**Subject: Small air gripper for dusty machines**

Hello,

We supply handling components to builders of small assembly and packing machines, who fit them into their own equipment. Paper and plastic dust gets into the grippers we sell now. We need a two-finger parallel air gripper with a dust cover, for dry indoor use, 3,000 a year. We aim to buy it at €150.

It should open and close by 4 mm in all, from a 10.5 mm gap between the fingers to 14.5 mm, and centre the work. Each finger must grip with 11 N at 0.5 MPa, with jaws reaching up to 20 mm beyond the cover. The work weighs up to 0.1 kg. Supply is dry filtered air, 0.1 to 0.6 MPa, and the gripper must still move at the lowest pressure. Allow for 150 cycles a minute. Please stay within 40 x 28 mm across, 75 mm long and 100 g, without fittings, hoses and switches.

It has to fit brackets and jaws already in the field:

- Rear face: 11 H9 locating recess, 2 mm deep; two M3 threads, 6 mm deep, on opposite sides of the centre, 18 mm apart one way and 12 mm the other.
- One flat side: two M3 threads, 6 mm deep, 16 mm apart, 29.5 mm from the rear face.
- Fingers: 4 mm thick along the travel and 5 mm wide, each with two M2.5 threads along the travel, 3 and 8.7 mm from the tip.
- Air: M3 fittings, with bodies up to 10 mm across.
- Position sensing: our customers' 4 mm round magnetic switches, slid in from the rear.

The maker is a precision small-parts shop. Its reamers start at 2 mm, and the stainless steels it hardens stop at about 52 HRC.

Could you send us a proposal?

Regards,
Purchasing, handling components

# The design

## What the jaws ask of the cylinder

Three cases set the sizes: 11 N a finger at 0.5 MPa, the highest loads at 0.6 MPa, and starting at 0.1 MPa.

I take a 10 mm bore and a 4 mm rod. Closing at 0.5 MPa gives 0.5 × π/4 × (10² − 4²) = 33 N. Greased low-friction seals drag about 0.04 N per mm of lip, so 44 mm of lip takes 1.8 N, and twice that after a rest. I allow 0.7 N for the cover. With a lever ratio of 1.2, each finger gets (33 − 1.8 − 0.7)/2 × 1.2 = 18.3 N, before friction in the levers.

At 0.6 MPa the opening force is 47 N, or 28 N a finger at mid-stroke. The levers' geometry raises that to 32 N at the ends.

## Layout and guide

| Choice | Alternative | Why it loses |
|---|---|---|
| 10 mm bore | 8 mm, with the same rod and levers | (18.8 − 1.5 − 0.7)/2 × 1.2 = 10.0 N a finger, under 11 N |
| Cylinder in line with the fingers | Beside the guide | 14 mm of cylinder with 2 mm walls plus a 16.4 mm guide is 30.4 mm, over 28 mm |
| Two bell cranks | Wedge on the rod | At friction 0.15 a wedge of this travel loses about a quarter of its force in sliding |
| Crossed rollers | Plain slide of the same length | Friction under the offset jaw load takes too much; see below |
| Cover with rolling folds | Flat rubber sheet | The 6 mm between finger and skirt would stretch by 1.08 mm, or 18 % |

With the jaw 20 mm out, the grip acts 25.4 mm above the guide and the lever pushes 2.5 mm below it. On a plain slide 11.6 mm long, with friction 0.15, 18.3 N at the lever leaves 18.3 × (1 − 0.3 × 2.5/11.6)/(1 + 0.3 × 25.4/11.6) = 10.3 N at the jaw. That misses the target. Rollers lose very little, and they can be preloaded until there is no play.

## Two levers on one pin

The piston moves 2.7 mm. Its rod carries a 1.5 mm needle roller, and both levers hook onto it, so neither finger can move alone. Each lever has 4.8 mm from shaft to pin and 4 mm from shaft to finger, and swings 15.7° each way. A finger then travels 2 × 4 × sin 15.7° = 2.17 mm. Clearances at notch, pin and hub take about 0.15 mm, which leaves 2.02 mm.

The pin needs a slip fit under 2 mm, where the shop cannot ream. Its hole is therefore drilled 1.55 mm in a jig. The pin bends with 23.5 N × 1.25 mm / 0.33 mm³ = 89 MPa, which hardened bearing steel carries easily. The forks have closed outer cheeks, so the pin needs no clip.

## Rollers, rails and fingers

Each finger runs on two rows of four 2 mm rollers. I estimate 1.6 GPa on the races at 28 N with the jaw 20 mm out, and 1.7 GPa at 32 N, still to be tested. That calls for 58 HRC or more, which the shop's stainless steels do not reach. The rails are 100Cr6 and the fingers case-hardened 16MnCr5, both blackened.

A row spans 10.1 mm on an 11.6 mm base, so it has 1.5 mm for the 1.08 mm it rolls. The rails are 30 mm long, so that a row which has crept outward still has race under its last roller when the fingers are open. An M3 set screw pushes the front rail inward to take up the play; then that rail is screwed tight.

A finger is weakest at the cover's groove, 3.4 x 4.4 mm: with its rounded corners, 32 N × 22 mm / 8.2 mm³ = 86 MPa. The groove's square corners raise that, so fatigue there has yet to be calculated.

## Starting at 0.1 MPa

Closing force is 6.6 N, against 3.6 N of seals after a rest and 0.7 N of cover. The ends of the stroke need care, because a seated piston can shut the air out. The rear cap therefore carries a stop with a face of only 4.4 mm, which leaves 63 mm² for the air, or 6.3 N. The front bumper has grooves across its face, which leave 22 mm² in contact and 44 mm² for the air, or 4.4 N.

## Keeping the dust out

One silicone moulding covers the guide. Its bead sits in a groove round the head, and its collars sit in grooves round the fingers, so nothing rubs. A thin fold round each finger rolls with the travel. The lever shafts, the pin's way in and the preload screw all open above the bead, inside the cover.

## Pieces, materials and processes

The price aim decides two things. Levers, fingers and rails are each used twice, as identical pieces, so each needs one set of tools. At 6,000 a year, levers and fingers are moulded in metal close to shape, and only working faces, grooves and threads are cut or ground.

| Piece | Material | Process and what it asks |
|---|---|---|
| Body | aluminium 6061-T6 | turned, milled, hard anodised; bores cut oversize for the coat |
| Piston with rod | stainless 303 | turned in one piece, rod polished |
| Rear cap | aluminium 6061-T6 | turned, anodised |
| Levers | stainless 420, 52 HRC | metal injection moulded; fork and tip milled, bore ground |
| Lever shafts | stainless 420, 52 HRC | cut to length, centreless ground |
| Rails | 100Cr6, 60 HRC | milled from bar, ground; relief at the race's root |
| Fingers | 16MnCr5, base case-hardened | metal injection moulded, tapped soft, ground |
| Cages, bumper | PA6, TPU | injection moulded |
| Stoppers | stainless 304 | blanked and pierced in one stroke |
| Dust cover | silicone | compression moulded; must strip off its core over the bead |
| Port adapters | brass C360 | turned from hexagon bar, nickel plated |

The body is aluminium because of the mass limit: in steel its barrel alone, about 11 cm³, would weigh 86 g.

Seals, magnet, retaining ring, pin, rollers, dowels and screws are bought.

## Air and switches

Both ports are on one narrow side. The front port is 4.5 mm from the head's shoulder, so a 10 mm fitting would foul it. Two loose adapters bring the connections out to 18.4 mm from the axis, past the head's 17 mm. A rubber magnet on the piston is meant to work the switches through 2 mm of wall. Whether they tell the two ends of its stroke apart, 2.7 mm from each other, must be tried with the customers' own switches. The gripper has no wiring of its own.

## Assembly and service

1. Rod seal, then the piston with its seal, magnet and bumper, from the rear.
2. Left lever and shaft, pin, right lever and shaft, then the shafts' set screws.
3. Dowels and rails, with the front rail left slack.
4. Fingers, caged rollers from the ends, outer stoppers, preload, front rail tight.
5. Rear cap and retaining ring, then the cover.

Once the jaws are off, the cover pulls off by hand. The rod seal sits behind a low rim and can be picked out once the piston is removed.

## Check against the brief

| Target | Verdict |
|---|---|
| 4 mm stroke, 10.5 to 14.5 mm gap | To be tested: 4.03 mm at nominal sizes, so little margin; work out the tolerance chain before release and measure each unit |
| Centres the work | Met, within about 0.15 mm of lever play a finger |
| 11 N a finger, jaws to 20 mm | Met by calculation: 18.3 N before lever friction, about 16.5 N estimated after it; to be tested |
| 0.1 kg | Met at 0.5 MPa: 2 × 11 N × 0.1 friction = 2.2 N against 1 N at rest. At 0.1 MPa, where the brief asks only for movement, (6.6 − 1.8 − 0.7)/2 × 1.2 = 2.5 N a finger holds 0.5 N; ask the buyer for the lowest pressure with full weight, or shape the jaws to carry it |
| Moves at 0.1 MPa | To be tested; at worst, off the front bumper, only 4.4 − 3.6 = 0.8 N is left for lever friction; the cover's folds, moulded at mid-stroke, help there; if it sticks, the bumper needs wider grooves |
| 150 cycles a minute | Met at 40 mm/s: 2 × 2.7/40 = 0.14 s of 0.4 s; depends on the machine's valve |
| 40 x 28 x 75 mm | Met: 35.7 x 25 x 65 mm with the adapters fitted |
| 100 g | Met by estimate, 90 g; to be weighed |
| Dust | To be tested |
| Brackets, jaws, switches, fittings | Fits met as drawn, to the brief's sizes, with 4.2 mm grooves for the switches; fittings need the adapters; sensing not yet shown |
| €150 at 3,000 a year | Not costed; served by the identical pairs and the moulded levers and fingers |

Trade-offs I accept:

- There is no spring or brake, so the grip is lost when the air is vented. I accept this only if the buyer says that work may drop; if not, the closing line needs a pilot-operated check valve.
- Blackened races suit a dry room, not washing down.
- The cover is the only barrier, so a torn one exposes the guide.
- The lever tip clears its notch's roof by only 0.29 mm at the ends of the stroke.

design.py (build123d, millimetres) builds the pieces and their assembly, and ends with product, the parts list, where each made piece names the folder of its shop programs. Its other words: bodies: what moves as one, the first standing still; joins: how the copies of a body hold; joints: a tree, each at 0 in the pose drawn; flexible: thin and springy; stops: copies that meet at the end of a range; loops: pins that close a linkage; cables: drawn only; order: each copy with the way it comes from, and how far; show: about six seconds of the product at work; along: threaded on before the wire is fixed; beside: lies by the product; bends: pressed aside as the other moves; yearly: how many are made in a year; spec: the ratings, loads, sizes and flows of such a product; drives: what moves each axis; tools: tool points with their payload.

FILE: design.py
"""Two-finger parallel air gripper with dust cover: 10 mm bore, double acting, 4 mm stroke, crossed-roller guide."""

import math

from build123d import *


# Metric coarse threads: pitch by diameter
PITCH = {1.6: 0.35, 2: 0.4, 2.5: 0.45, 3: 0.5}
DRILL_POINT, REAM_STOCK, REAM_SHORT = 118, 0.2, 0.6  # a reamed hole is drilled so much smaller, and a shaft's seat so much deeper

# Body, outside. z runs from the rear face to the fingertips, x is the fingers' travel.
BARREL_D, HEAD_D, FLATS = 26, 34, 25
SHOULDER_Z, TOP_Z = 27, 49
EDGE, ROOT_R, LEAD, BREAK = 0.5, 0.4, 0.3, 0.2  # chamfer, root radius, lead-in, broken edge
NOSE_D, NOSE_FLATS, NOSE_EDGE = 32.5, 23, 0.4  # the part of the head that the cover wraps
BEAD_Z, BEAD_W, BEAD_DEPTH = 36.8, 1.8, 1  # groove for the cover's bead, which no hole breaks
BEAD_TOP = BEAD_Z + BEAD_W
GROOVE_D, GROOVE_FLATS = NOSE_D - 2 * BEAD_DEPTH, NOSE_FLATS - 2 * BEAD_DEPTH

# The hard anodising closes a bore by 0.025, so these are cut over size
COAT_ROOM = 0.05  # recess, ring groove and cylinder, which end in the middle of H9: 11.025 and 10.025
GUIDE_ROOM = 0.03  # the rod guide, which ends in H7: 4.005

# Standard faces
MOUNT_M, MOUNT_MOUTH = 3, 3.6  # M3 x 0.5 for the machine's screws
MOUNT_THREAD, MOUNT_DRILL = 6, 7.5
SIDE_MOUNTS = [(x, 29.5) for x in (-8, 8)]  # (x, z) on the front flat
REAR_MOUNTS = [(k * 9, k * 6) for k in (-1, 1)]  # (x, y) on the rear face
RECESS_D, RECESS_DEPTH = 11, 2  # 11 H9 takes the machine's locating spigot
SWITCH_X, SWITCH_Y, SWITCH_D, SWITCH_MOUTH = 3, 8.6, 4.2, 2.8  # keyhole grooves for 4 mm round auto switches
SWITCH_END = 34.5  # where the grooves end
OPEN_PORT = (-3, 11)  # (y, z) on the +x side
CLOSE_PORT = (3, 22.5)  # behind the head's shoulder
PORT_M, PORT_FACE_X, PORT_FACE_D = 3, 11.4, 6.2  # M3 x 0.5 ports, spot-faced for a gasket
PORT_THREAD, PORT_DRILL, AIRWAY_D, AIRWAY_END = 4.5, 5.3, 1.3, 3.2
AIR_RELIEF, AIR_RELIEF_W, AIR_RAMP = 0.3, 1.6, 0.8  # the bore is relieved round the rear airway, so that the piston's seal passes clear of it
PINHOLE, PINHOLE_D = (-8.3, 35.1), 1.2  # (x, z) on the front flat
PINHOLE_DEPTH = 2.5  # blind, so that no dust passes the cover

# Cylinder, drawn at mid-stroke
BORE_D, ROD_HOLE_D, STROKE = 10, 4, 2.7
RING_T, RING_GROOVE_D, RING_GROOVE_W = 1, 11.4, 1.15  # DIN 472 for an 11 mm bore
CAP_SEAT_Z, LEAD_D, LEAD_L = 4.5, 10.5, 0.7  # the cap's step and the seals' lead-in
CAP_PLAY, CAP_SPIGOT_Z, CAP_STOP_D, CAP_STOP_Z, CAP_GROOVE_Z = 0.1, 10, 5, 12, 6.5
CAP_END_PLAY = 0.15  # between flange and step, so that the ring always finds its groove
SEAL_BORE, CORD, CAP_GROOVE_D, CAP_GROOVE_W = 7.2, 1.5, 7.5, 2  # the cap's O-ring, squeezed 16 %
PISTON_GROOVE_D, PISTON_GROOVE_W, PISTON_SEAL_W = 6.5, 1.8, 1.4  # for a Z-profile pneumatic seal 10 x 6.5 x 1.4
ROD_SEAT_D, ROD_SEAT_W, ROD_SEAL_W = 7, 2.4, 2  # for a pneumatic U-cup 4 x 7 x 2
SEAT_MOUTH_D, SEAT_RIM = 5.6, 1  # the rim that keeps the U-cup in; the cup is folded through it, and picked out the same way
LIP = 0.15  # the seals' lips and beads are sprung so much a side
PISTON_D, PISTON_L, ROD_D = 9.9, 7.8, 3.97
ROD_NECK_D, ROD_RAMP = 3.6, 0.7  # the rod's tip passes clear of the seal's lip, and a 15 degree cone spreads it
PISTON_Z = CAP_STOP_Z + STROKE / 2
MAGNET_AT, MAGNET_W, MAGNET_BORE, MAGNET_D, SEAL_AT = 1, 2.5, 6.5, 9.6, 4.7  # from the piston's rear face
BUMPER_D, BUMPER_BORE, BUMPER_T, VENT_W, VENT_DEPTH = 8.5, 3.7, 1, 1, 0.3
BORE_END = PISTON_Z + PISTON_L + BUMPER_T + STROKE / 2
ROD_SEAT_Z = BORE_END + SEAT_RIM
ROD_SEAT_END = ROD_SEAT_Z + ROD_SEAT_W

# Levers
SLOT_W, SLOT_Z = 6.6, 40.2  # the narrow step of the head's slot
POCKET_X, POCKET_Z = 10, 34  # the levers' pocket in its floor
SHAFT_X, SHAFT_Z, SHAFT_HOLE_D, SHAFT_D, SHAFT_L, SHAFT_END_Y = 4.8, 40.7, 3, 2.97, 16, -7  # above the bead, inside the cover
LOCK_M, LOCK_L, LOCK_THREAD, LOCK_DRILL = 2, 2, 3.4, 4.1  # set screws on the shafts
PIN_D, PIN_L, PIN_HOLE_D, PIN_LEAD = 1.5, 4.8, 1.55, 0.1  # the rod's needle roller: a slip fit, captive between the levers' cheeks
ACCESS_D, ACCESS_Z = 3.5, SHAFT_Z + STROKE / 4  # its way in, anywhere from mid-stroke to the piston's front stop
TONGUE_T, TONGUE_BELOW, TONGUE_ABOVE = 1.6, 3, 2.3  # the rod's flat tip: 1 mm of metal beside the pin's hole, 1.5 mm beyond it
HUB_R, HUB_W, BOSS_R = 2.3, 6.4, 2.1
FORK_L, FORK_H, FORK_Y, FORK_SLOT, FORK_ROOT, CHEEK_Y = 6.1, 4, 0.9, 1.54, 4.4, 2.55
ARM_Z, ARM_T, NECK_W, NECK_R, TIP_D, TIP_CROP = 4, 2 * FORK_Y, 1.9, 0.8, 2.6, 0.45  # the outer arm, straight above the shaft
SWING = math.degrees(math.atan(STROKE / 2 / SHAFT_X))  # 15.7 degrees each way

# Crossed-roller guide
LEDGE_Z, RAIL_IN, RAIL_OUT, RAIL_PLAY = 44.5, 3, 8.2, 0.1  # the wide step of the slot; the front rail has play for its preload
RAIL_L, RACE_Z = 30, 47.2  # the race carries a row that has crept to its outer stopper, with the fingers wide open
RAIL_BEVEL_X, RAIL_BEVEL_Y = 1.3, 2.6  # the back corners are cut off to lie within the nose
RAIL_H = TOP_Z - LEDGE_Z
HOLES_Y, RAIL_SCREW_X, RAIL_SCREW_L = 6.5, 11, 6
SMALL_M, SMALL_CLEAR, SMALL_HEAD_D, SMALL_HEAD_H, SMALL_SEAT = 1.6, 1.8, 3, 1.6, 3.2  # M1.6, ISO 4762
RAIL_THREAD, RAIL_DRILL = 4, 4.8
DOWEL_X, DOWEL_Y, DOWEL_D, DOWEL_L, DOWEL_SEAT_D, DOWEL_REAM = 7.6, 6, 2, 5, 1.98, 2.6  # pressed into the ledges
DOWEL_HOLE_D, DOWEL_HOLE_DEPTH = 2.2, 2.7  # blind in the rail, with room for the preload
PRELOAD_Z, PRELOAD_M, PRELOAD_L, PRELOAD_MOUTH = 46.5, 3, 3, 3.4  # pushes the front rail onto the rollers before that rail is screwed tight
ROLLER_D, ROLLER_L, ROLLER_EDGE, ROLLER_PITCH, ROLLERS = 2, 1.9, 0.08, 2.7, 4
VEE_DEPTH = ROLLER_D / math.sqrt(2)  # from the row's centre to the apex of a 90 degree race
RELIEF_W, RACE_LEAD = 0.4, 0.25  # grinding relief at the apex, and the lead-in at each end of a race
CAGE_L, CAGE_H, CAGE_T, CAGE_PLAY = 11.4, 4.2, 0.4, 0.04  # a strip whose slanted pockets close over each roller's rims
SPACER = 1.6  # square blocks on that strip, which stand in the races between the rollers
STOPPER_D, STOPPER_HOLE, STOPPER_T = 4.4, 1.7, 0.46  # round, so that it shuts the races and clears the cages however it is turned
STOPPER_SCREW_L, LOW_HEAD_D, LOW_HEAD_H = 3, 2.8, 0.5  # M1.6, JCIS 10-70 No. 0 type 2
STOPPER_THREAD, STOPPER_DRILL = 3.4, 4.1

# Fingers: the gap is 10.5 closed and 14.5 open, after the play in the levers
FINGER_X, FINGER_T, FINGER_W, TIP_Z = 8.25, 4, 5, 65
FINGER_EDGE, FINGER_TIP_R = 0.4, 0.8
JAW_M, JAW_FIRST, JAW_PITCH, JAW_MOUTH = 2.5, 3, 5.7, 2.8  # M2.5 x 0.45 for the user's jaws
BASE_L, BASE_Z, BASE_TOP, BASE_ROOT_R = 11.6, 43.6, 49, 0.8
NOTCH_W, NOTCH_TOP, NOTCH_RELIEF_W, NOTCH_RELIEF_H = 2.64, 45.6, 3, 0.5  # takes the lever's tip, whose corners rise as it swings; relieved for grinding
NOTCH_X = SHAFT_X - FINGER_X
NECK_Z, NECK_H, NECK_DEPTH = 50.6, 2.1, 0.3  # groove for the cover's collar
ROW_Y = (FINGER_W / 2 + RAIL_IN) / 2

# Dust cover; it is made at mid-stroke, and its folds roll as the fingers move
COVER_WALL, COVER_TOP, COVER_ROOF, COVER_EDGE, COVER_CORNER = 0.75, 51.5, 0.8, 0.7, 1.2
BAND, BAND_H, BAND_RUN = 0.25, 1.6, 1.8  # the swell round the bead, and its run-out into the skirt
HUG, BEAD_SQUEEZE = 0.25, 0.3  # bead and collars are stretched so much a side, and the bead is so much taller than its groove
COLLAR_L, COLLAR_W, COLLAR_R, COLLAR_TOP = 6.2, 7, 1.8, 52.6
ISLAND_X, ISLAND_Y, ISLAND_END_R, ISLAND_SIDE_R = 6, 6.6, 3, 1.8  # the lozenge inside each fold, to its sharp corners
FOLD_W, FOLD_DEPTH, FOLD_WALL, FOLD_R, FOLD_RIM = 1.4, 1.5, 0.4, 0.6, 0.3
SEAM_Z, SEAM = 50.3, 0.15  # the fine ridge round the skirt, below the roof
SPOT_DEPTH = 0.25

# Port adapters, M3 male to M3 female, supplied loose
ADAPTER_AF, ADAPTER_L, ADAPTER_STUD = 5, 6.5, 4
ADAPTER_THREAD, ADAPTER_DRILL, ADAPTER_BORE = 4, 4.9, 1
ADAPTER_NECK_D, ADAPTER_NECK_W, ADAPTER_EDGE = 2.3, 1, 0.3  # the thread's relief, which keeps the gasket on
ADAPTER_FACE_R = 2.45
GASKET_D, GASKET_T = 4.8, 0.5
ADAPTERS_Y = (19, 27)

BOTTOM = (Align.CENTER, Align.CENTER, Align.MIN)
TOP = (Align.CENTER, Align.CENTER, Align.MAX)


def point(d, angle=DRILL_POINT):
    """Length of a drill's point."""
    return d / 2 / math.tan(math.radians(angle / 2))


def core(m):
    """Tap drill of a metric thread."""
    return round(m - PITCH[m], 2)


def drilling(d, depth, wide=None, wide_depth=0, mouth=None, angle=90):
    """A hole down from z = 0: drilled d, opened to 'wide' by tap or reamer, its mouth countersunk at that angle."""
    wide = wide or d
    outline = [(0, 0), (mouth / 2, 0), (wide / 2, -point(mouth - wide, angle))] if mouth else [(0, 0), (wide / 2, 0)]
    if wide_depth:
        outline += [(wide / 2, -wide_depth), (d / 2, -wide_depth)]
    with BuildPart() as hole:
        with BuildSketch(Plane.XZ):
            Polygon(*outline, (d / 2, -depth), (0, -depth - point(d)), align=None)
        revolve(axis=Axis.Z)
    return hole.part


def tapping(m, thread, depth, mouth, angle=90):
    return drilling(core(m), depth, m, thread, mouth, angle)


def race(apex, way, stock=0.0):
    """Section (y, z) of a V-race that opens along y toward 'way', with the relief at its root and stock on its flanks."""
    half, rise = RELIEF_W / 2, stock * math.sqrt(2)
    upper = [(apex, half), (apex + way * (half + rise), half), (apex + way * (VEE_DEPTH + rise), VEE_DEPTH)]
    return (upper + [(y, -z) for y, z in reversed(upper)])[::-way]


def race_mouth(x, apex, z, way, past=0.0):
    """The countersink that leads the rollers into a race's end; its point reaches so far past the apex."""
    with BuildPart() as mouth:
        with Locations(Plane((x, apex - way * past, z), z_dir=(0, way, 0))):
            Cone(RACE_LEAD - past, RACE_LEAD + VEE_DEPTH, VEE_DEPTH + past, align=BOTTOM)
    return mouth.part


def front(x, z, y=FLATS / 2):
    return Plane((x, -y, z), z_dir=(0, -1, 0))


def back(x, z, y=NOSE_FLATS / 2):
    return Plane((x, y, z), z_dir=(0, 1, 0))


# The bore's section as (radius, z), from the rear face to its end, and the relief round the rear airway
RECESS_R, BORE_R, GUIDE_R = (RECESS_D + COAT_ROOM) / 2, (BORE_D + COAT_ROOM) / 2, (ROD_HOLE_D + GUIDE_ROOM) / 2
BORE_SECTION = [(RECESS_R + LEAD, 0), (RECESS_R, LEAD), (RECESS_R, CAP_SEAT_Z), (LEAD_D / 2, CAP_SEAT_Z), (BORE_R, CAP_SEAT_Z + LEAD_L), (BORE_R, BORE_END)]
AIR_SECTION = [(BORE_R + r, OPEN_PORT[1] + z) for r, z in [
    (0, -AIR_RELIEF_W / 2 - AIR_RAMP), (AIR_RELIEF, -AIR_RELIEF_W / 2), (AIR_RELIEF, AIR_RELIEF_W / 2), (0, AIR_RELIEF_W / 2 + AIR_RAMP)]]
RAIL_SCREWS = [(x, y) for y in (HOLES_Y, -HOLES_Y) for x in (-RAIL_SCREW_X, RAIL_SCREW_X)]
DOWELS = [(DOWEL_X, DOWEL_Y), (-DOWEL_X, -DOWEL_Y)]
LOCKS = [(SHAFT_X, HOLES_Y), (-SHAFT_X, HOLES_Y)]


def make_body():
    barrel, head, nose, groove, mouth = BARREL_D / 2, HEAD_D / 2, NOSE_D / 2, GROOVE_D / 2, SEAT_MOUTH_D / 2
    with BuildPart() as body:
        # Turned: barrel, head, bead groove and nose; rod guide, rod seal's groove, bore and recess; the airway's relief and the ring groove
        with BuildSketch(Plane.XZ) as section:
            Polygon(
                (barrel - EDGE, 0), (barrel, EDGE), (barrel, SHOULDER_Z), (head - EDGE, SHOULDER_Z), (head, SHOULDER_Z + EDGE),
                (head, BEAD_Z), (groove, BEAD_Z), (groove, BEAD_TOP), (nose, BEAD_TOP), (nose, TOP_Z - NOSE_EDGE), (nose - NOSE_EDGE, TOP_Z),
                (GUIDE_R, TOP_Z), (GUIDE_R, ROD_SEAT_END + point(2 * LEAD)), (GUIDE_R + LEAD, ROD_SEAT_END),
                (ROD_SEAT_D / 2, ROD_SEAT_END), (ROD_SEAT_D / 2, ROD_SEAT_Z), (mouth, ROD_SEAT_Z), (mouth, BORE_END + point(2 * LEAD)), (mouth + LEAD, BORE_END),
                *reversed(BORE_SECTION), align=None)
            fillet(section.vertices().sort_by_distance((barrel, SHOULDER_Z))[0], ROOT_R)
            Polygon(*AIR_SECTION, align=None, mode=Mode.SUBTRACT)
            with Locations((0, RECESS_DEPTH)):
                Rectangle((RING_GROOVE_D + COAT_ROOM) / 2, RING_GROOVE_W, align=Align.MIN, mode=Mode.SUBTRACT)
        revolve(axis=Axis.Z)

        # The two flats, with the bead groove and the nose carried across them
        side = [(FLATS / 2, 0), (FLATS / 2, BEAD_Z), (GROOVE_FLATS / 2, BEAD_Z), (GROOVE_FLATS / 2, BEAD_TOP), (NOSE_FLATS / 2, BEAD_TOP),
                (NOSE_FLATS / 2, TOP_Z - NOSE_EDGE), (NOSE_FLATS / 2 - NOSE_EDGE, TOP_Z)]
        with BuildSketch(Plane.YZ):
            Polygon(*side, *[(-y, z) for y, z in reversed(side)], align=None)
        extrude(amount=HEAD_D, both=True, mode=Mode.INTERSECT)

        # Stepped slot for rails and fingers, and the pocket for the levers
        def wall(out):
            return [(SLOT_W / 2, SLOT_Z), (SLOT_W / 2, LEDGE_Z - LEAD), (SLOT_W / 2 + LEAD, LEDGE_Z), (out, LEDGE_Z), (out, TOP_Z - LEAD), (out + LEAD, TOP_Z)]

        with BuildSketch(Plane.YZ):
            Polygon(*wall(RAIL_OUT), *[(-y, z) for y, z in reversed(wall(RAIL_OUT + RAIL_PLAY))], align=None)
        extrude(amount=HEAD_D, both=True, mode=Mode.SUBTRACT)
        with BuildSketch(Plane.XY.offset(POCKET_Z)):
            SlotCenterToCenter(2 * POCKET_X, SLOT_W)
        extrude(amount=SLOT_Z - POCKET_Z, mode=Mode.SUBTRACT)

        # In the ledges: rail screws, dowels and the shafts' set screws
        with Locations((0, 0, LEDGE_Z)):
            with Locations(*RAIL_SCREWS):
                add(tapping(SMALL_M, RAIL_THREAD, RAIL_DRILL, SMALL_M + BREAK, DRILL_POINT), mode=Mode.SUBTRACT)
            with Locations(*DOWELS):
                add(drilling(DOWEL_SEAT_D, DOWEL_REAM, mouth=DOWEL_D + 2 * LEAD, angle=DRILL_POINT), mode=Mode.SUBTRACT)
            with Locations(*LOCKS):
                add(tapping(LOCK_M, LOCK_THREAD, LOCK_DRILL, LOCK_M + BREAK, DRILL_POINT), mode=Mode.SUBTRACT)

        # From the back, above the bead: blind seats of the lever shafts and the way in for the rod's pin
        reach = NOSE_FLATS / 2 - SHAFT_END_Y
        with Locations(*[back(x, SHAFT_Z) for x in (-SHAFT_X, SHAFT_X)]):
            add(drilling(SHAFT_HOLE_D - REAM_STOCK, reach + REAM_SHORT, SHAFT_HOLE_D, reach, SHAFT_HOLE_D + 2 * BREAK), mode=Mode.SUBTRACT)
        with Locations(back(0, ACCESS_Z)):
            add(drilling(ACCESS_D, NOSE_FLATS / 2, mouth=ACCESS_D + 2 * BREAK), mode=Mode.SUBTRACT)

        # From the front: side threads, pinhole and the preload screw's thread
        with Locations(*[front(x, z) for x, z in SIDE_MOUNTS]):
            add(tapping(MOUNT_M, MOUNT_THREAD, MOUNT_DRILL, MOUNT_MOUTH), mode=Mode.SUBTRACT)
        with Locations(front(*PINHOLE)):
            add(drilling(PINHOLE_D, PINHOLE_DEPTH), mode=Mode.SUBTRACT)
        with Locations(front(0, PRELOAD_Z, NOSE_FLATS / 2)):
            add(drilling(PRELOAD_M, NOSE_FLATS / 2 - RAIL_IN, mouth=PRELOAD_MOUTH), mode=Mode.SUBTRACT)

        # From the rear: mounting threads and the switch grooves
        with Locations(*[Plane((x, y, 0), z_dir=(0, 0, -1)) for x, y in REAR_MOUNTS]):
            add(tapping(MOUNT_M, MOUNT_THREAD, MOUNT_DRILL, MOUNT_MOUTH), mode=Mode.SUBTRACT)
        with Locations(*[Plane((x, SWITCH_Y, 0), z_dir=(0, 0, -1)) for x in (-SWITCH_X, SWITCH_X)]):
            add(drilling(SWITCH_D, SWITCH_END, mouth=SWITCH_D + 2 * BREAK), mode=Mode.SUBTRACT)
        with BuildSketch(Plane.XZ.offset(-SWITCH_Y)):
            with Locations((-SWITCH_X, 0), (SWITCH_X, 0)):
                SlotOverall(2 * SWITCH_END, SWITCH_MOUTH, rotation=90)
        extrude(amount=-FLATS / 2, mode=Mode.SUBTRACT)

        # Ports: spot face, thread and the airway into the bore
        with Locations(*[Plane((PORT_FACE_X, y, z), z_dir=(1, 0, 0)) for y, z in (OPEN_PORT, CLOSE_PORT)]):
            Cylinder(PORT_FACE_D / 2, barrel - PORT_FACE_X, align=BOTTOM, mode=Mode.SUBTRACT)
            add(tapping(PORT_M, PORT_THREAD, PORT_DRILL, PORT_M + BREAK, DRILL_POINT), mode=Mode.SUBTRACT)
            Cylinder(AIRWAY_D / 2, PORT_FACE_X - AIRWAY_END, align=TOP, mode=Mode.SUBTRACT)
    return body.part


PIN_Z = SHAFT_Z - PISTON_Z
ROD_END = PIN_Z + TONGUE_ABOVE
ROD_NECK_Z = PIN_Z - TONGUE_BELOW - LEAD
# The rod's tip as (radius, z): chamfer, neck and the cone that leads into the seal
ROD_TIP = [(ROD_NECK_D / 2 - LEAD, ROD_END), (ROD_NECK_D / 2, ROD_END - LEAD), (ROD_NECK_D / 2, ROD_NECK_Z), (ROD_D / 2, ROD_NECK_Z - ROD_RAMP)]
PISTON_GROOVES = [(SEAL_AT, PISTON_GROOVE_W, PISTON_GROOVE_D), (MAGNET_AT, MAGNET_W, MAGNET_BORE)]  # from the rear face, width, floor


def make_piston():
    """Piston and rod in one piece; the origin is in the rear face. Flats and pin hole lie within the neck, so no cut edge meets the seal."""
    r = PISTON_D / 2
    with BuildPart() as piston:
        with BuildSketch(Plane.XZ):
            Polygon((0, 0), (r - LEAD, 0), (r, LEAD), (r, PISTON_L - LEAD), (r - LEAD, PISTON_L), (ROD_D / 2, PISTON_L), *reversed(ROD_TIP), (0, ROD_END), align=None)
            for at, width, floor in PISTON_GROOVES:
                with Locations((floor / 2, at)):
                    Rectangle(r, width, align=Align.MIN, mode=Mode.SUBTRACT)
        revolve(axis=Axis.Z)
        with Locations(*[(0, k * (TONGUE_T + ROD_D) / 2, PIN_Z - TONGUE_BELOW) for k in (-1, 1)]):
            Box(2 * ROD_D, ROD_D, TONGUE_BELOW + TONGUE_ABOVE, align=BOTTOM, mode=Mode.SUBTRACT)
        with Locations(back(0, PIN_Z, TONGUE_T / 2), front(0, PIN_Z, TONGUE_T / 2)):
            CounterSinkHole(PIN_HOLE_D / 2, PIN_HOLE_D / 2 + PIN_LEAD, counter_sink_angle=90)
    return piston.part


CAP_Z, CAP_FLANGE_Z = RECESS_DEPTH + RING_T, CAP_SEAT_Z - CAP_END_PLAY  # the air holds it against the ring
# The cap's section as (radius, z), from its stop back to the flange's rim
CAP_SECTION = [(r, z - CAP_Z) for r, z in [
    (CAP_STOP_D / 2 - LEAD, CAP_STOP_Z), (CAP_STOP_D / 2, CAP_STOP_Z - LEAD), (CAP_STOP_D / 2, CAP_SPIGOT_Z),
    ((BORE_D - CAP_PLAY) / 2 - LEAD, CAP_SPIGOT_Z), ((BORE_D - CAP_PLAY) / 2, CAP_SPIGOT_Z - LEAD), ((BORE_D - CAP_PLAY) / 2, CAP_FLANGE_Z),
    ((RECESS_D - CAP_PLAY) / 2, CAP_FLANGE_Z), ((RECESS_D - CAP_PLAY) / 2, CAP_Z)]]


def make_cap():
    """Rear cap: flange, sealed spigot, and the stop on which the piston lands."""
    with BuildPart() as cap:
        with BuildSketch(Plane.XZ):
            Polygon((0, 0), *reversed(CAP_SECTION), (0, CAP_STOP_Z - CAP_Z), align=None)
            with Locations((CAP_GROOVE_D / 2, CAP_GROOVE_Z - CAP_Z)):
                Rectangle(BORE_D, CAP_GROOVE_W, align=Align.MIN, mode=Mode.SUBTRACT)
        revolve(axis=Axis.Z)
    return cap.part


def make_bumper():
    """Grooves across its landing face let the air at the whole piston when it is seated."""
    with BuildPart() as bumper:
        Cylinder(BUMPER_D / 2, BUMPER_T, align=BOTTOM)
        with BuildSketch(Plane.XY.offset(BUMPER_T)):
            Rectangle(2 * BUMPER_D, VENT_W)
            Rectangle(VENT_W, 2 * BUMPER_D)
        extrude(amount=-VENT_DEPTH, mode=Mode.SUBTRACT)
        Hole(BUMPER_BORE / 2)
    return bumper.part


def make_lever(stock=0.0):
    """Bell crank about its shaft (y). The fork lies to one side, so that two alike pass either side of the rod's tongue
    and shut the pin in between their cheeks. With stock: the blank, before its fork and tip are milled and its bore is ground."""
    with BuildPart() as lever:
        # Hub and outer arm with its round tip
        with BuildSketch(Plane.XZ) as arm:
            Circle(HUB_R)
            Rectangle(NECK_W, ARM_Z, align=(Align.CENTER, Align.MIN))
            with Locations((0, ARM_Z)):
                Circle(TIP_D / 2 + stock)
            with Locations((0, ARM_Z + TIP_CROP)):
                Rectangle(2 * TIP_D, TIP_D, align=(Align.CENTER, Align.MIN), mode=Mode.SUBTRACT)
            fillet([v for v in arm.vertices() if 0.5 < v.Y < ARM_Z - 0.5], NECK_R)
        extrude(amount=ARM_T / 2, both=True)
        # Fork
        with BuildSketch(Plane.XZ.offset(-FORK_Y)) as fork:
            Rectangle(FORK_L, FORK_H, align=(Align.MAX, Align.CENTER))
            Circle(HUB_R)
            fillet(fork.vertices().group_by(Axis.X)[0], ROOT_R)
        extrude(amount=FORK_Y - HUB_W / 2)
        # Its slot, closed on the outer side by the cheek, which has a lead-in for the pin's end
        with BuildSketch(Plane.XZ.offset(-FORK_Y)):
            with Locations((-FORK_L, 0)):
                SlotCenterToCenter(2 * (FORK_L - FORK_ROOT), FORK_SLOT - 2 * stock)
        extrude(amount=FORK_Y - CHEEK_Y, mode=Mode.SUBTRACT)
        with BuildSketch():
            Polygon((-FORK_L, CHEEK_Y), (2 * LEAD - FORK_L, CHEEK_Y), (-FORK_L, CHEEK_Y + LEAD), align=None)
        extrude(amount=FORK_SLOT / 2 - stock, both=True, mode=Mode.SUBTRACT)
        # Boss that fills the pocket's width
        with BuildSketch(Plane.XZ):
            Circle(BOSS_R)
        extrude(amount=HUB_W / 2)
        with Locations(back(0, 0, HUB_W / 2), front(0, 0, HUB_W / 2)):
            CounterSinkHole(SHAFT_HOLE_D / 2 - stock, SHAFT_HOLE_D / 2 + BREAK, counter_sink_angle=90)
    return lever.part


def make_lever_shaft():
    with BuildPart() as shaft:
        Cylinder(SHAFT_D / 2, SHAFT_L, align=BOTTOM)
        chamfer(shaft.edges().filter_by(GeomType.CIRCLE), LEAD)
    return shaft.part


def make_rail():
    """The back rail; the origin is under its middle, on the gripper's centre plane."""
    with BuildPart() as rail:
        with BuildSketch() as plan:
            end = [(RAIL_L / 2, RAIL_IN), (RAIL_L / 2, RAIL_OUT - RAIL_BEVEL_Y), (RAIL_L / 2 - RAIL_BEVEL_X, RAIL_OUT)]
            Polygon(*end, *[(-x, y) for x, y in reversed(end)], align=None)
            chamfer(plan.vertices().group_by(Axis.Y)[0], LEAD)
        extrude(amount=RAIL_H)
        with BuildSketch(Plane.YZ):
            with Locations((0, RACE_Z - LEDGE_Z)):
                Polygon(*race(ROW_Y + VEE_DEPTH, -1), align=None)
        extrude(amount=RAIL_L, both=True, mode=Mode.SUBTRACT)
        for x in (-RAIL_L / 2, RAIL_L / 2):
            add(race_mouth(x, ROW_Y + VEE_DEPTH, RACE_Z - LEDGE_Z, -1, RACE_LEAD), mode=Mode.SUBTRACT)
        # The screws' heads lie in seats that are open to the back
        with BuildSketch(Plane.XY.offset(RAIL_H)):
            with Locations((-RAIL_SCREW_X, RAIL_OUT), (RAIL_SCREW_X, RAIL_OUT)):
                SlotCenterToCenter(2 * (RAIL_OUT - HOLES_Y), SMALL_SEAT, rotation=90)
        extrude(amount=-SMALL_HEAD_H, mode=Mode.SUBTRACT)
        with Locations((-RAIL_SCREW_X, HOLES_Y), (RAIL_SCREW_X, HOLES_Y)):
            Hole(SMALL_CLEAR / 2)
        with Locations(Plane((DOWEL_X, DOWEL_Y, 0), z_dir=(0, 0, -1))):
            CounterSinkHole(DOWEL_HOLE_D / 2, DOWEL_HOLE_D / 2 + LEAD, DOWEL_HOLE_DEPTH, 90)
    return rail.part


JAW_Z = [TIP_Z - RACE_Z - JAW_FIRST - k * JAW_PITCH for k in range(2)]


def make_finger(stock=0.0):
    """The right finger; the origin is on the blade's centre line, level with the races. With stock: the blank, before it is grooved, drilled and ground."""
    low, high, tip = BASE_Z - RACE_Z, BASE_TOP - RACE_Z, TIP_Z - RACE_Z
    with BuildPart() as finger:
        with BuildSketch(Plane.XZ) as outline:
            with Locations((0, low)):
                Rectangle(BASE_L, high - low, align=(Align.CENTER, Align.MIN))
                Rectangle(FINGER_T + 2 * stock, tip - low, align=(Align.CENTER, Align.MIN))
            fillet(outline.vertices().group_by(Axis.Y)[-1], FINGER_TIP_R + stock)
            fillet([v for v in outline.vertices() if abs(v.Y - high) < 0.01 and abs(v.X) < FINGER_T], BASE_ROOT_R)
            # Notch for the lever's tip
            with Locations((NOTCH_X, low)):
                Rectangle(NOTCH_W - 2 * stock, 2 * (NOTCH_TOP - BASE_Z) - NOTCH_RELIEF_H, mode=Mode.SUBTRACT)
            with Locations((NOTCH_X, NOTCH_TOP - RACE_Z - NOTCH_RELIEF_H / 2)):
                SlotOverall(NOTCH_RELIEF_W, NOTCH_RELIEF_H, mode=Mode.SUBTRACT)
            chamfer(outline.vertices().group_by(Axis.Y)[0], LEAD)
        extrude(amount=FINGER_W / 2, both=True)
        faces = finger.faces().filter_by(Axis.Y)
        fillet([e for f in faces for e in f.edges() if e.center().Z > high - 0.01], FINGER_EDGE)

        # Groove for the cover's collar, milled all round, so that no parting line crosses the seal
        if not stock:
            with BuildSketch(Plane.XY.offset(NECK_Z - RACE_Z)):
                Rectangle(BASE_L, BASE_L)
                RectangleRounded(FINGER_T - 2 * NECK_DEPTH, FINGER_W - 2 * NECK_DEPTH, EDGE, mode=Mode.SUBTRACT)
            extrude(amount=NECK_H, mode=Mode.SUBTRACT)

        # A race on each side, with a lead-in at both ends
        with BuildSketch(Plane.YZ):
            for way in (-1, 1):
                Polygon(*race(way * (ROW_Y - VEE_DEPTH), way, stock), align=None)
        extrude(amount=BASE_L, both=True, mode=Mode.SUBTRACT)
        add([race_mouth(k * BASE_L / 2, way * (ROW_Y - VEE_DEPTH), 0, way) for k in (-1, 1) for way in (-1, 1)], mode=Mode.SUBTRACT)

        # Threads for the jaws and the stoppers
        if not stock:
            with Locations(*[Plane((k * FINGER_T / 2, 0, z), z_dir=(k, 0, 0)) for z in JAW_Z for k in (-1, 1)]):
                CounterSinkHole(JAW_M / 2, JAW_MOUTH / 2, FINGER_T, 90)
            with Locations(*[Plane((k * BASE_L / 2, 0, 0), z_dir=(k, 0, 0)) for k in (-1, 1)]):
                add(tapping(SMALL_M, STOPPER_THREAD, STOPPER_DRILL, SMALL_M + BREAK), mode=Mode.SUBTRACT)
    return finger.part


# A row's rollers: where each lies along it, and the slant of its axis
ROW = [((k - (ROLLERS - 1) / 2) * ROLLER_PITCH, 45 * (-1) ** k) for k in range(ROLLERS)]
POCKET_D, POCKET_L = ROLLER_D + 2 * CAGE_PLAY, ROLLER_L + 2 * CAGE_PLAY


def make_cage():
    """The origin is in the row's middle. Each roller snaps into its pocket, and is kept there at its slant."""
    with BuildPart() as cage:
        with BuildSketch(Plane.XZ):
            RectangleRounded(CAGE_L, CAGE_H, EDGE)
        extrude(amount=CAGE_T / 2, both=True)
        with Locations(*[Pos(x + ROLLER_PITCH / 2, 0, 0) * Rot(45, 0, 0) for x, _ in ROW[:-1]]):
            Box(ROLLER_PITCH - POCKET_D - 2 * CAGE_PLAY, SPACER, SPACER)
        with Locations(*[Pos(x, 0, 0) * Rot(slant, 0, 0) for x, slant in ROW]):
            Cylinder(POCKET_D / 2, POCKET_L, mode=Mode.SUBTRACT)
    return cage.part


def make_stopper():
    with BuildPart() as stopper:
        Cylinder(STOPPER_D / 2, STOPPER_T, align=BOTTOM)
        Hole(STOPPER_HOLE / 2)
    return stopper.part


def head_outline(grow, corner):
    """The nose's outline, grown by so much a side."""
    with BuildSketch() as outline:
        Circle(NOSE_D / 2 + grow)
        Rectangle(2 * HEAD_D, NOSE_FLATS + 2 * grow, mode=Mode.INTERSECT)
        fillet([v for v in outline.vertices() if abs(v.Y) > 1], corner)
    return outline.sketch


def lozenge(grow):
    """The island round a finger, grown by so much a side."""
    k = 1 + grow * math.hypot(ISLAND_X, ISLAND_Y) / (ISLAND_X * ISLAND_Y)
    with BuildSketch() as outline:
        Polygon((k * ISLAND_X, 0), (0, k * ISLAND_Y), (-k * ISLAND_X, 0), (0, -k * ISLAND_Y), align=None)
        fillet([v for v in outline.vertices() if abs(v.Y) < 0.01], ISLAND_END_R + grow)
        fillet([v for v in outline.vertices() if abs(v.X) < 0.01], ISLAND_SIDE_R + grow)
    return outline.sketch


def fold(wall):
    """A U-section ring down from z = 0: the fold's hollow, or with a wall its outside."""
    with BuildPart() as ring:
        extrude(lozenge(FOLD_W + wall), amount=-FOLD_DEPTH - wall)
        extrude(lozenge(-wall), amount=-FOLD_DEPTH - wall, mode=Mode.SUBTRACT)
        fillet(ring.edges().group_by(Axis.Z)[0], FOLD_R + wall)
    return ring.part


def make_cover():
    """The origin is in the mouth's plane."""
    top, bead = COVER_TOP - BEAD_Z, BEAD_W + BEAD_SQUEEZE
    fingers = [(-FINGER_X, 0), (FINGER_X, 0)]
    with BuildPart() as cover:
        # Skirt and roof, with the band round the mouth
        rows = [(0, 0), (EDGE, BAND), (BAND_H, BAND), (BAND_H + BAND_RUN, 0)]
        loft([Pos(0, 0, z) * head_outline(COVER_WALL + swell, COVER_CORNER + swell) for z, swell in rows], ruled=True)
        extrude(Pos(0, 0, rows[-1][0]) * head_outline(COVER_WALL, COVER_CORNER), amount=top - rows[-1][0])
        fillet(cover.edges().group_by(Axis.Z)[-1], COVER_EDGE)
        extrude(Pos(0, 0, SEAM_Z - BEAD_Z) * head_outline(COVER_WALL + SEAM, COVER_CORNER + SEAM), amount=SEAM, both=True)
        # The room inside, and the bead with its lead-in
        extrude(Pos(0, 0, bead) * head_outline(0, COVER_CORNER - COVER_WALL), amount=top - bead - COVER_ROOF, mode=Mode.SUBTRACT)
        extrude(head_outline(-BEAD_DEPTH - HUG, COVER_CORNER - COVER_WALL), amount=bead, mode=Mode.SUBTRACT)
        chamfer(cover.faces().sort_by(Axis.Z)[0].inner_wires()[0].edges(), EDGE)
        with Locations(front(0, PRELOAD_Z - BEAD_Z, NOSE_FLATS / 2 + COVER_WALL)):
            Cone(PRELOAD_MOUTH / 2 - SPOT_DEPTH, PRELOAD_MOUTH / 2, SPOT_DEPTH, align=TOP, mode=Mode.SUBTRACT)
        # A rolling fold round each finger
        with Locations(*[(x, y, top) for x, y in fingers]):
            add(fold(FOLD_WALL))
            add(fold(0), mode=Mode.SUBTRACT)
        rims = [e for e in cover.edges().group_by(Axis.Z)[-1] if abs(e.center().Y) < ISLAND_Y + FOLD_W and abs(e.center().X) < NOSE_D / 2 - 1]
        fillet(rims, FOLD_RIM)
        # Collars, which sit in the fingers' grooves
        with BuildSketch(Plane.XY.offset(top)):
            with Locations(*fingers):
                RectangleRounded(COLLAR_L, COLLAR_W, COLLAR_R)
        extrude(amount=COLLAR_TOP - COVER_TOP)
        fillet(cover.edges().group_by(Axis.Z)[-1], FOLD_RIM)
        with BuildSketch(Plane.XY.offset(top)):
            with Locations(*fingers):
                RectangleRounded(FINGER_T - 2 * (NECK_DEPTH + HUG), FINGER_W - 2 * (NECK_DEPTH + HUG), EDGE)
        extrude(amount=top, both=True, mode=Mode.SUBTRACT)
    return cover.part


def make_adapter():
    """Hexagon extension for a port: M3 stud down from z = 0, M3 socket above."""
    corner, stud = ADAPTER_AF / math.sqrt(3), PORT_M / 2
    with BuildPart() as adapter:
        with BuildSketch(Plane.XZ):
            Polygon((0, -ADAPTER_STUD), (stud - ADAPTER_EDGE, -ADAPTER_STUD), (stud, ADAPTER_EDGE - ADAPTER_STUD), (stud, -ADAPTER_NECK_W),
                    (ADAPTER_NECK_D / 2, -ADAPTER_NECK_W), (ADAPTER_NECK_D / 2, 0), (ADAPTER_FACE_R, 0), (ADAPTER_FACE_R + EDGE, EDGE),
                    (ADAPTER_FACE_R + EDGE, ADAPTER_L - EDGE), (ADAPTER_FACE_R, ADAPTER_L), (0, ADAPTER_L), align=None)
        revolve(axis=Axis.Z)
        with BuildSketch():
            RegularPolygon(corner, 6)
        extrude(amount=ADAPTER_L, both=True, mode=Mode.INTERSECT)
        with Locations((0, 0, ADAPTER_L)):
            add(tapping(PORT_M, ADAPTER_THREAD, ADAPTER_DRILL, PORT_M + BREAK), mode=Mode.SUBTRACT)
        Hole(ADAPTER_BORE / 2)
    return adapter.part


# Bought parts


def make_o_ring(bore, cord):
    with BuildPart() as ring:
        Torus((bore + cord) / 2, cord / 2)
    return ring.part


def make_piston_seal():
    """Z-profile, free: a bead on the groove's floor and one on the bore, with a thin slanted web that springs between them."""
    inner, outer, side, bead, web = PISTON_GROOVE_D / 2 - LIP, BORE_D / 2 + LIP, PISTON_SEAL_W / 2, 0.65, 0.4
    with BuildPart() as seal:
        with BuildSketch(Plane.XZ) as section:
            Polygon(
                (inner, -side), (inner + bead, -side), (inner + bead, side - 2 * web), (outer - bead, -side), (outer, -side),
                (outer, side), (outer - bead, side), (outer - bead, 2 * web - side), (inner + bead, side), (inner, side), align=None)
            rims = section.vertices().group_by(Axis.X)
            fillet(rims[0] + rims[-1], 0.55)
        revolve(axis=Axis.Z)
    return seal.part


def make_rod_seal():
    """U-cup, free: its heel is on z = 0, and its lips point down, toward the air."""
    inner, outer, heel, lip = ROD_HOLE_D / 2, ROD_SEAT_D / 2, 0.8, 0.35
    with BuildPart() as seal:
        with BuildSketch(Plane.XZ):
            Polygon((inner + LIP, 0), (inner - LIP, lip - ROD_SEAL_W), (inner, -ROD_SEAL_W), (inner + lip, -ROD_SEAL_W), (inner + lip + LIP, -heel),
                    (outer - lip - LIP, -heel), (outer - lip, -ROD_SEAL_W), (outer, -ROD_SEAL_W), (outer + LIP, lip - ROD_SEAL_W), (outer - LIP, 0), align=None)
        revolve(axis=Axis.Z)
    return seal.part


def make_magnet():
    """A strip of magnetic rubber, rolled into a split ring."""
    with BuildPart() as magnet:
        Cylinder(MAGNET_D / 2, MAGNET_W, align=BOTTOM)
        Hole(MAGNET_BORE / 2)
        Box(MAGNET_D, 0.3, MAGNET_W, align=(Align.MIN, Align.CENTER, Align.MIN), mode=Mode.SUBTRACT)
    return magnet.part


def make_gasket():
    with BuildPart() as gasket:
        Cylinder(GASKET_D / 2, GASKET_T, align=TOP)
        Hole(ADAPTER_NECK_D / 2)
    return gasket.part


def make_retaining_ring():
    """DIN 472 11 x 1 as it sits, its eyes toward the switch grooves."""
    eyes = [(-1.9, 3.6), (1.9, 3.6)]
    with BuildPart() as ring:
        with BuildSketch():
            Circle(RING_GROOVE_D / 2)
            with Locations((0, 0.3)):
                Circle(4.6, mode=Mode.SUBTRACT)
            with Locations(*eyes):
                Circle(1.2)
                Circle(0.6, mode=Mode.SUBTRACT)
            Rectangle(1.6, RING_GROOVE_D, align=(Align.CENTER, Align.MIN), mode=Mode.SUBTRACT)
        extrude(amount=RING_T)
    return ring.part


def make_pin(d, length, edge):
    with BuildPart() as pin:
        Cylinder(d / 2, length)
        chamfer(pin.edges().filter_by(GeomType.CIRCLE), edge)
    return pin.part


def make_dowel():
    with BuildPart() as dowel:
        Cylinder(DOWEL_D / 2, DOWEL_L, align=BOTTOM)
        chamfer(dowel.edges().filter_by(GeomType.CIRCLE), BREAK)
    return dowel.part


def make_cap_screw():
    with BuildPart() as screw:
        Cylinder(SMALL_M / 2, RAIL_SCREW_L, align=TOP)
        Cylinder(SMALL_HEAD_D / 2, SMALL_HEAD_H, align=BOTTOM)
        ends = screw.edges().filter_by(GeomType.CIRCLE).sort_by(Axis.Z)
        chamfer([ends[0], ends[-1]], 0.15)
        with BuildSketch(Plane.XY.offset(SMALL_HEAD_H)):
            RegularPolygon(0.75, 6, major_radius=False)
        extrude(amount=-0.9, mode=Mode.SUBTRACT)
    return screw.part


def make_pan_screw():
    with BuildPart() as screw:
        Cylinder(SMALL_M / 2, STOPPER_SCREW_L, align=TOP)
        Cylinder(LOW_HEAD_D / 2, LOW_HEAD_H, align=BOTTOM)
        fillet(screw.edges().filter_by(GeomType.CIRCLE).sort_by(Axis.Z)[-1], 0.3)
        with BuildSketch(Plane.XY.offset(LOW_HEAD_H)):
            Rectangle(1.3, 0.35)
            Rectangle(0.35, 1.3)
        extrude(amount=-0.7, mode=Mode.SUBTRACT)
    return screw.part


def make_set_screw(m, length, key):
    with BuildPart() as screw:
        Cylinder(m / 2, length, align=TOP)
        chamfer(screw.edges().sort_by(Axis.Z)[0], 0.12 * m)
        with BuildSketch():
            RegularPolygon(key / 2, 6, major_radius=False)
        extrude(amount=-0.4 * length, mode=Mode.SUBTRACT)
    return screw.part

if __name__ == "__main__":
    lever, shaft, rail, finger, cage, stopper = make_lever(), make_lever_shaft(), make_rail(), make_finger(), make_cage(), make_stopper()
    roller, dowel, adapter, gasket = make_pin(ROLLER_D, ROLLER_L, ROLLER_EDGE), make_dowel(), make_adapter(), make_gasket()
    cap_screw, pan_screw, lock_screw = make_cap_screw(), make_pan_screw(), make_set_screw(LOCK_M, LOCK_L, 0.9)

    halves = [Rot(0, 0, 0), Rot(0, 0, 180)]  # the right and the left half of the mechanism are the same, turned about the bore
    slides = [half * Pos(FINGER_X, 0, RACE_Z) for half in halves]
    rows = [slide * Pos(0, y, 0) for slide in slides for y in (-ROW_Y, ROW_Y)]
    ends = [slide * Rot(0, 0, turn) * Plane.YZ.offset(BASE_L / 2).location for slide in slides for turn in (180, 0)]  # inner, outer
    spares = [Pos(-ADAPTER_STUD / 2, y, ADAPTER_AF / 2) * Plane.YZ.location for y in ADAPTERS_Y]

    assembly = Compound(children=[
        make_body(),  # Body-1
        Pos(0, 0, ROD_SEAT_END) * make_rod_seal(),  # Rod seal-1
        Pos(0, 0, PISTON_Z) * make_piston(),  # Piston-1
        Pos(0, 0, PISTON_Z + MAGNET_AT) * make_magnet(),  # Magnet-1
        Pos(0, 0, PISTON_Z + SEAL_AT + PISTON_GROOVE_W / 2) * make_piston_seal(),  # Piston seal-1
        Pos(0, 0, PISTON_Z + PISTON_L) * make_bumper(),  # Bumper-1
        Pos(0, 0, SHAFT_Z) * Rot(90, 0, 0) * make_pin(PIN_D, PIN_L, 0.15),  # Rod pin-1
        Pos(0, 0, CAP_Z) * make_cap(),  # Rear cap-1
        Pos(0, 0, CAP_GROOVE_Z + CAP_GROOVE_W / 2) * make_o_ring(SEAL_BORE, CORD),  # Cap seal-1
        Pos(0, 0, RECESS_DEPTH) * make_retaining_ring(),  # Retaining ring-1
        *[half * Pos(SHAFT_X, 0, SHAFT_Z) * lever for half in halves],  # Lever
        *[Pos(x, SHAFT_END_Y, SHAFT_Z) * Rot(-90, 0, 0) * shaft for x in (SHAFT_X, -SHAFT_X)],  # Lever shaft
        *[Pos(x, y, SHAFT_Z + SHAFT_D / 2 + LOCK_L) * lock_screw for x, y in LOCKS],  # Shaft set screw
        *[Pos(x, y, LEDGE_Z - DOWEL_REAM) * dowel for x, y in DOWELS],  # Dowel
        *[half * Pos(0, 0, LEDGE_Z) * rail for half in halves],  # Rail
        *[Pos(x, y, TOP_Z - SMALL_HEAD_H) * cap_screw for x, y in RAIL_SCREWS],  # Rail screw
        Pos(0, -RAIL_OUT - PRELOAD_L, PRELOAD_Z) * Rot(90, 0, 0) * make_set_screw(PRELOAD_M, PRELOAD_L, 1.5),  # Preload screw-1
        *[slide * finger for slide in slides],  # Finger
        *[row * cage for row in rows],  # Cage
        *[row * Pos(x, 0, 0) * Rot(slant, 0, 0) * roller for row in rows for x, slant in ROW],  # Roller
        *[end * stopper for end in ends],  # Stopper
        *[end * Pos(0, 0, STOPPER_T) * pan_screw for end in ends],  # Stopper screw
        Pos(0, 0, BEAD_Z) * make_cover(),  # Dust cover-1
        *[spare * adapter for spare in spares],  # Port adapter
        *[spare * gasket for spare in spares],  # Adapter gasket
    ])


def copies(name, *numbers):
    return [f"{name}-{n}" for n in numbers]


def row_of(n):
    """Cage n and its rollers."""
    return [f"Cage-{n}", *copies("Roller", *range((n - 1) * ROLLERS + 1, n * ROLLERS + 1))]


def slide_of(n):
    return [f"Finger-{n}", *copies("Stopper", 2 * n - 1, 2 * n), *copies("Stopper screw", 2 * n - 1, 2 * n)]


UP, DOWN = [0, 0, 1], [0, 0, -1]
SIDES = [(1, "right", 1), (2, "left", -1)]  # copy number, name, sign of x
TRAVEL = ARM_Z * math.sin(math.radians(SWING))  # of each finger, either way: 1 mm, and the play of its lever
FORK_OFF = FORK_L - SHAFT_X + PIN_D / 2 + 0.1  # a lever goes down so far out, then hooks onto the pin
RATED_MPA, MOST_MPA, GRIP = 0.5, 0.6, 11  # GRIP: newtons on each finger, closing at the rated pressure
CLOSING = round(RATED_MPA * math.pi / 4 * (BORE_D**2 - ROD_D**2))  # 33 N on the piston
OPENING_MOST = round(MOST_MPA * math.pi / 4 * BORE_D**2)  # 47 N
FINGER_MOST = round(OPENING_MOST / 2 * SHAFT_X / ARM_Z)  # 28 N on each finger
JAW_REACH = 20  # jaws may grip so far out from the collars; the races then bear 1.6 GPa at the most pressure, and 1.4 GPa at the bare fingertips

product = {
    "name": "Parallel air gripper with dust cover, 10 mm bore",
    "yearly": 3000,
    "pieces": {
        "Body": {"folder": "body", "material": "aluminium 6061-T6", "finish": "anodised aluminium"},
        "Piston": {"folder": "piston", "material": "stainless steel 303", "finish": "stainless steel"},
        "Rear cap": {"folder": "rear_cap", "material": "aluminium 6061-T6", "finish": "#cfcbb0 anodised aluminium"},
        "Bumper": {"folder": "bumper", "material": "TPU", "finish": "#d9a441 plastic"},
        "Lever": {"folder": "lever", "material": "stainless steel 420", "finish": "stainless steel"},
        "Lever shaft": {"folder": "lever_shaft", "material": "stainless steel 420", "finish": "stainless steel"},
        "Rail": {"folder": "rail", "material": "bearing steel 100Cr6", "finish": "blackened steel"},
        "Finger": {"folder": "finger", "material": "case-hardening steel 16MnCr5", "finish": "blackened steel"},
        "Cage": {"folder": "cage", "material": "PA6", "finish": "#e9e4d0 plastic", "flexible": True},
        "Stopper": {"folder": "stopper", "material": "stainless steel 304", "finish": "stainless steel"},
        "Dust cover": {"folder": "dust_cover", "material": "silicone", "finish": "#e4e5c4 translucent silicone"},
        "Port adapter": {"folder": "port_adapter", "material": "brass C360", "finish": "nickel"},
        # The sliding seals are greased, and drag about 0.04 N a mm of lip: 1.8 N in all, and twice that after a rest
        "Piston seal": {"bought": "low-friction pneumatic piston seal, Z-profile, 10 x 6.5 x 1.4", "material": "rubber NBR", "finish": "black rubber"},
        "Rod seal": {"bought": "low-friction pneumatic rod lip seal, U-cup, 4 x 7 x 2", "material": "rubber NBR", "finish": "black rubber"},
        "Cap seal": {"bought": "ORING 7.2x1.5", "material": "rubber NBR"},
        "Adapter gasket": {"bought": "gasket for M3 fittings 4.8 x 0.5", "material": "rubber NBR", "finish": "#d8d4cc rubber"},
        "Magnet": {"bought": "split rubber magnet ring 9.6 x 6.5 x 2.5", "material": "rubber NBR", "finish": "#4a3b33 rubber", "grams": 0.35},
        "Retaining ring": {"bought": "internal retaining ring (circlip) DIN 472 11 x 1, nickel plated", "material": "spring steel", "finish": "nickel", "flexible": True},
        "Rod pin": {"bought": "needle roller 1.5 x 4.8, hardened and ground", "material": "bearing steel 100Cr6", "finish": "steel"},
        "Roller": {"bought": "cylindrical roller 2 x 1.9 for crossed-roller guides, hardened and ground", "material": "bearing steel 100Cr6", "finish": "steel"},
        "Dowel": {"bought": "ISO2338 2x5"},
        "Rail screw": {"bought": "ISO4762 M1.6x6"},
        "Stopper screw": {"bought": "low pan head screw M1.6 x 3, cross recess, JCIS 10-70 No. 0 type 2", "material": "stainless steel 304", "finish": "stainless steel",
                          "threads": [{"male": True, "d": SMALL_M, "pitch": PITCH[SMALL_M], "from": [0, 0, 0], "to": [0, 0, -STOPPER_SCREW_L]}]},
        "Shaft set screw": {"bought": "ISO4026 M2x2"},
        "Preload screw": {"bought": "ISO4026 M3x3"},
    },
    "bodies": {
        "frame": ["Body-1"],
        "piston": ["Piston-1", "Magnet-1", "Piston seal-1", "Bumper-1", "Rod pin-1"],
        **{f"{side} lever": [f"Lever-{n}"] for n, side, _ in SIDES},
        **{f"{side} finger": slide_of(n) + row_of(2 * n - 1) + row_of(2 * n) for n, side, _ in SIDES},
    },
    "joins": [
        ["Bumper-1", "Piston-1", "press"],
        ["Dowel-1", "Body-1", "press"],
        ["Dowel-2", "Body-1", "press"],
        ["Dust cover-1", "Body-1", "snap"],
        *[[roller, f"Cage-{n}", "snap"] for n in range(1, 5) for roller in row_of(n)[1:]],
        # Threadlocker on every screw
        *[[screw, "Body-1", "glue"] for screw in [*copies("Rail screw", 1, 2, 3, 4), *copies("Shaft set screw", 1, 2), "Preload screw-1"]],
        *[[screw, f"Finger-{n}", "glue"] for n, _, _ in SIDES for screw in copies("Stopper screw", 2 * n - 1, 2 * n)],
    ],
    "joints": [
        {"name": "piston", "type": "slide", "on": "frame", "moves": "piston", "at": [0, 0, PISTON_Z], "axis": UP, "range": [-STROKE / 2, STROKE / 2]},
        *[{"name": f"{side} lever", "type": "hinge", "on": "frame", "moves": f"{side} lever", "at": [k * SHAFT_X, 0, SHAFT_Z], "axis": [0, k, 0], "range": [-SWING, SWING]} for _, side, k in SIDES],
        *[{"name": f"{side} finger", "type": "slide", "on": "frame", "moves": f"{side} finger", "at": [k * FINGER_X, 0, RACE_Z], "axis": [k, 0, 0], "range": [-TRAVEL, TRAVEL]} for _, side, k in SIDES],
    ],
    "loops": [
        *[{"between": [f"{side} lever", "piston"], "type": "slot", "at": [0, 0, SHAFT_Z], "axis": [0, 1, 0], "along": [1, 0, 0]} for _, side, k in SIDES],
        *[{"between": [f"{side} finger", f"{side} lever"], "type": "slot", "at": [k * SHAFT_X, 0, SHAFT_Z + ARM_Z], "axis": [0, 1, 0], "along": UP} for _, side, k in SIDES],
    ],
    "stops": [
        {"joint": "piston", "at": -STROKE / 2, "between": ["Piston-1", "Rear cap-1"]},
        {"joint": "piston", "at": STROKE / 2, "between": ["Bumper-1", "Body-1"]},
    ],
    "bends": [["Dust cover-1", "Finger-1"], ["Dust cover-1", "Finger-2"]],
    # The motor is the air cylinder in the body. Its forces are pressure times area; at 0.1 MPa it closes with 6.6 N, of which
    # the seals take 1.8 N (3.6 N to start) and the cover's folds 0.7 N.
    "drives": [{"joint": "piston", "by": ["Body-1", "Piston-1"], "rated": CLOSING, "peak": OPENING_MOST, "speed": 40}],
    "tools": [{"on": "Finger-1", "at": [0, 0, TIP_Z], "payload_kg": 0.1}],
    "order": [
        {"put": ["Body-1"]},
        {"put": ["Rod seal-1"], "from": DOWN, "travel": 30},
        {"group": "piston", "steps": [
            {"put": ["Piston-1"]},
            {"put": ["Magnet-1"], "from": DOWN, "travel": 8},  # spread at its split and let into the groove
            {"put": ["Piston seal-1"], "from": DOWN, "travel": 8},
            {"put": ["Bumper-1"], "from": UP, "travel": 24}]},
        {"put": ["@piston"], "from": DOWN, "travel": 45},
        # The left lever's fork clocks the rod's tongue, and its cheek stops the pin, which slides in with a finger's force
        {"put": ["Lever-2"], "path": [[-FORK_OFF, 0, 0], [0, 0, 16]]},
        {"put": ["Lever shaft-2"], "from": [0, 1, 0], "travel": 24},
        {"put": ["Rod pin-1"], "from": [0, 1, 0], "travel": 20},
        {"put": ["Lever-1"], "path": [[FORK_OFF, 0, 0], [0, 0, 16]]},
        {"put": ["Lever shaft-1"], "from": [0, 1, 0], "travel": 24},
        {"put": copies("Shaft set screw", 1, 2), "from": UP, "travel": 12},
        {"put": copies("Dowel", 1, 2), "from": UP, "travel": 10},
        {"put": copies("Rail", 1, 2), "from": UP, "travel": 8},
        {"put": copies("Rail screw", 1, 2, 3, 4), "from": UP, "travel": 10},  # the front rail's two are left a quarter turn slack
        # With the piston at its front stop a finger rests on its lever's tip, 0.3 under its place; the lead-ins lift it as the caged rows slide in
        *[step for n, side, k in SIDES for step in (
            {"group": f"{side} finger", "steps": [
                {"put": [f"Finger-{n}"]},
                {"put": [f"Stopper-{2 * n - 1}"], "from": [-k, 0, 0], "travel": 5},
                {"put": [f"Stopper screw-{2 * n - 1}"], "from": [-k, 0, 0], "travel": 6}]},
            {"put": [f"@{side} finger"], "from": UP, "travel": 12},
            *[step for row in (2 * n - 1, 2 * n) for step in (
                {"group": f"row {row}", "steps": [{"put": row_of(row)[:1]}, {"put": row_of(row)[1:], "from": [0, 1, 0], "travel": 4}]},
                {"put": [f"@row {row}"], "from": [k, 0, 0], "travel": 16})],
            {"put": [f"Stopper-{2 * n}"], "from": [k, 0, 0], "travel": 8},
            {"put": [f"Stopper screw-{2 * n}"], "from": [k, 0, 0], "travel": 10})],
        {"put": ["Preload screw-1"], "from": [0, -1, 0], "travel": 8},  # takes up the play; the front rail is then screwed tight
        {"group": "cap", "steps": [{"put": ["Rear cap-1"]}, {"put": ["Cap seal-1"], "from": UP, "travel": 8}]},
        {"put": ["@cap"], "from": DOWN, "travel": 15},
        {"put": ["Retaining ring-1"], "from": DOWN, "travel": 8},
        {"put": ["Dust cover-1"], "from": UP, "travel": 32},
        *[step for n in (1, 2) for step in (
            {"group": f"adapter {n}", "steps": [{"put": [f"Port adapter-{n}"]}, {"put": [f"Adapter gasket-{n}"], "from": [-1, 0, 0], "travel": 5}]},
            {"put": [f"@adapter {n}"], "from": UP, "travel": 10})],
    ],
    "beside": copies("Port adapter", 1, 2) + copies("Adapter gasket", 1, 2),
    "show": [
        {"move": {"piston": STROKE / 2}, "seconds": 1},
        {"move": {"piston": -STROKE / 2}, "seconds": 1.2},
        {"move": {"piston": STROKE / 2}, "seconds": 1.2},
        {"move": {"piston": -STROKE / 2}, "seconds": 0.6},
        {"move": {"piston": STROKE / 2}, "seconds": 0.6},
        {"move": {"piston": -STROKE / 2}, "seconds": 0.6},
        {"move": {"piston": 0}, "seconds": 0.8},
    ],
    # Supply: dry filtered air at 0.1 to 0.6 MPa from the machine's five-port valve, which is also its stop. The rear port opens the
    # fingers, the front port closes them. There is nothing electric; optional 24 V switches slide into the grooves and sense the magnet.
    "cables": [],
    "spec": {
        "grams": 90,
        "mates": [["Body-1", "M3"], ["Finger-1", "M2.5"], ["Finger-2", "M2.5"]],
        # Each finger has half of the piston's force.
        "work": [{"drive": "piston", "by": "fluid", "out": f"{side} finger", "travel": 2 * TRAVEL, "newtons": GRIP, "rated": CLOSING / 2} for _, side, _ in SIDES],
        "loads": [{"in": "Body-1", "bar": 10 * MOST_MPA},
                  *({"on": f"Finger-{n}", "newtons": FINGER_MOST, "way": [k, 0, 0], "at": [k * FINGER_X, 0, z]} for n, _, k in SIDES for z in (TIP_Z, COLLAR_TOP + JAW_REACH))],
        "flows": [{"of": "air", "bar": 10 * MOST_MPA, "in": [PORT_FACE_X - 1, y, z], "out": [BORE_D / 2 - 0.5, 0, z], "bore": 1} for y, z in (OPEN_PORT, CLOSE_PORT)],
    },
}
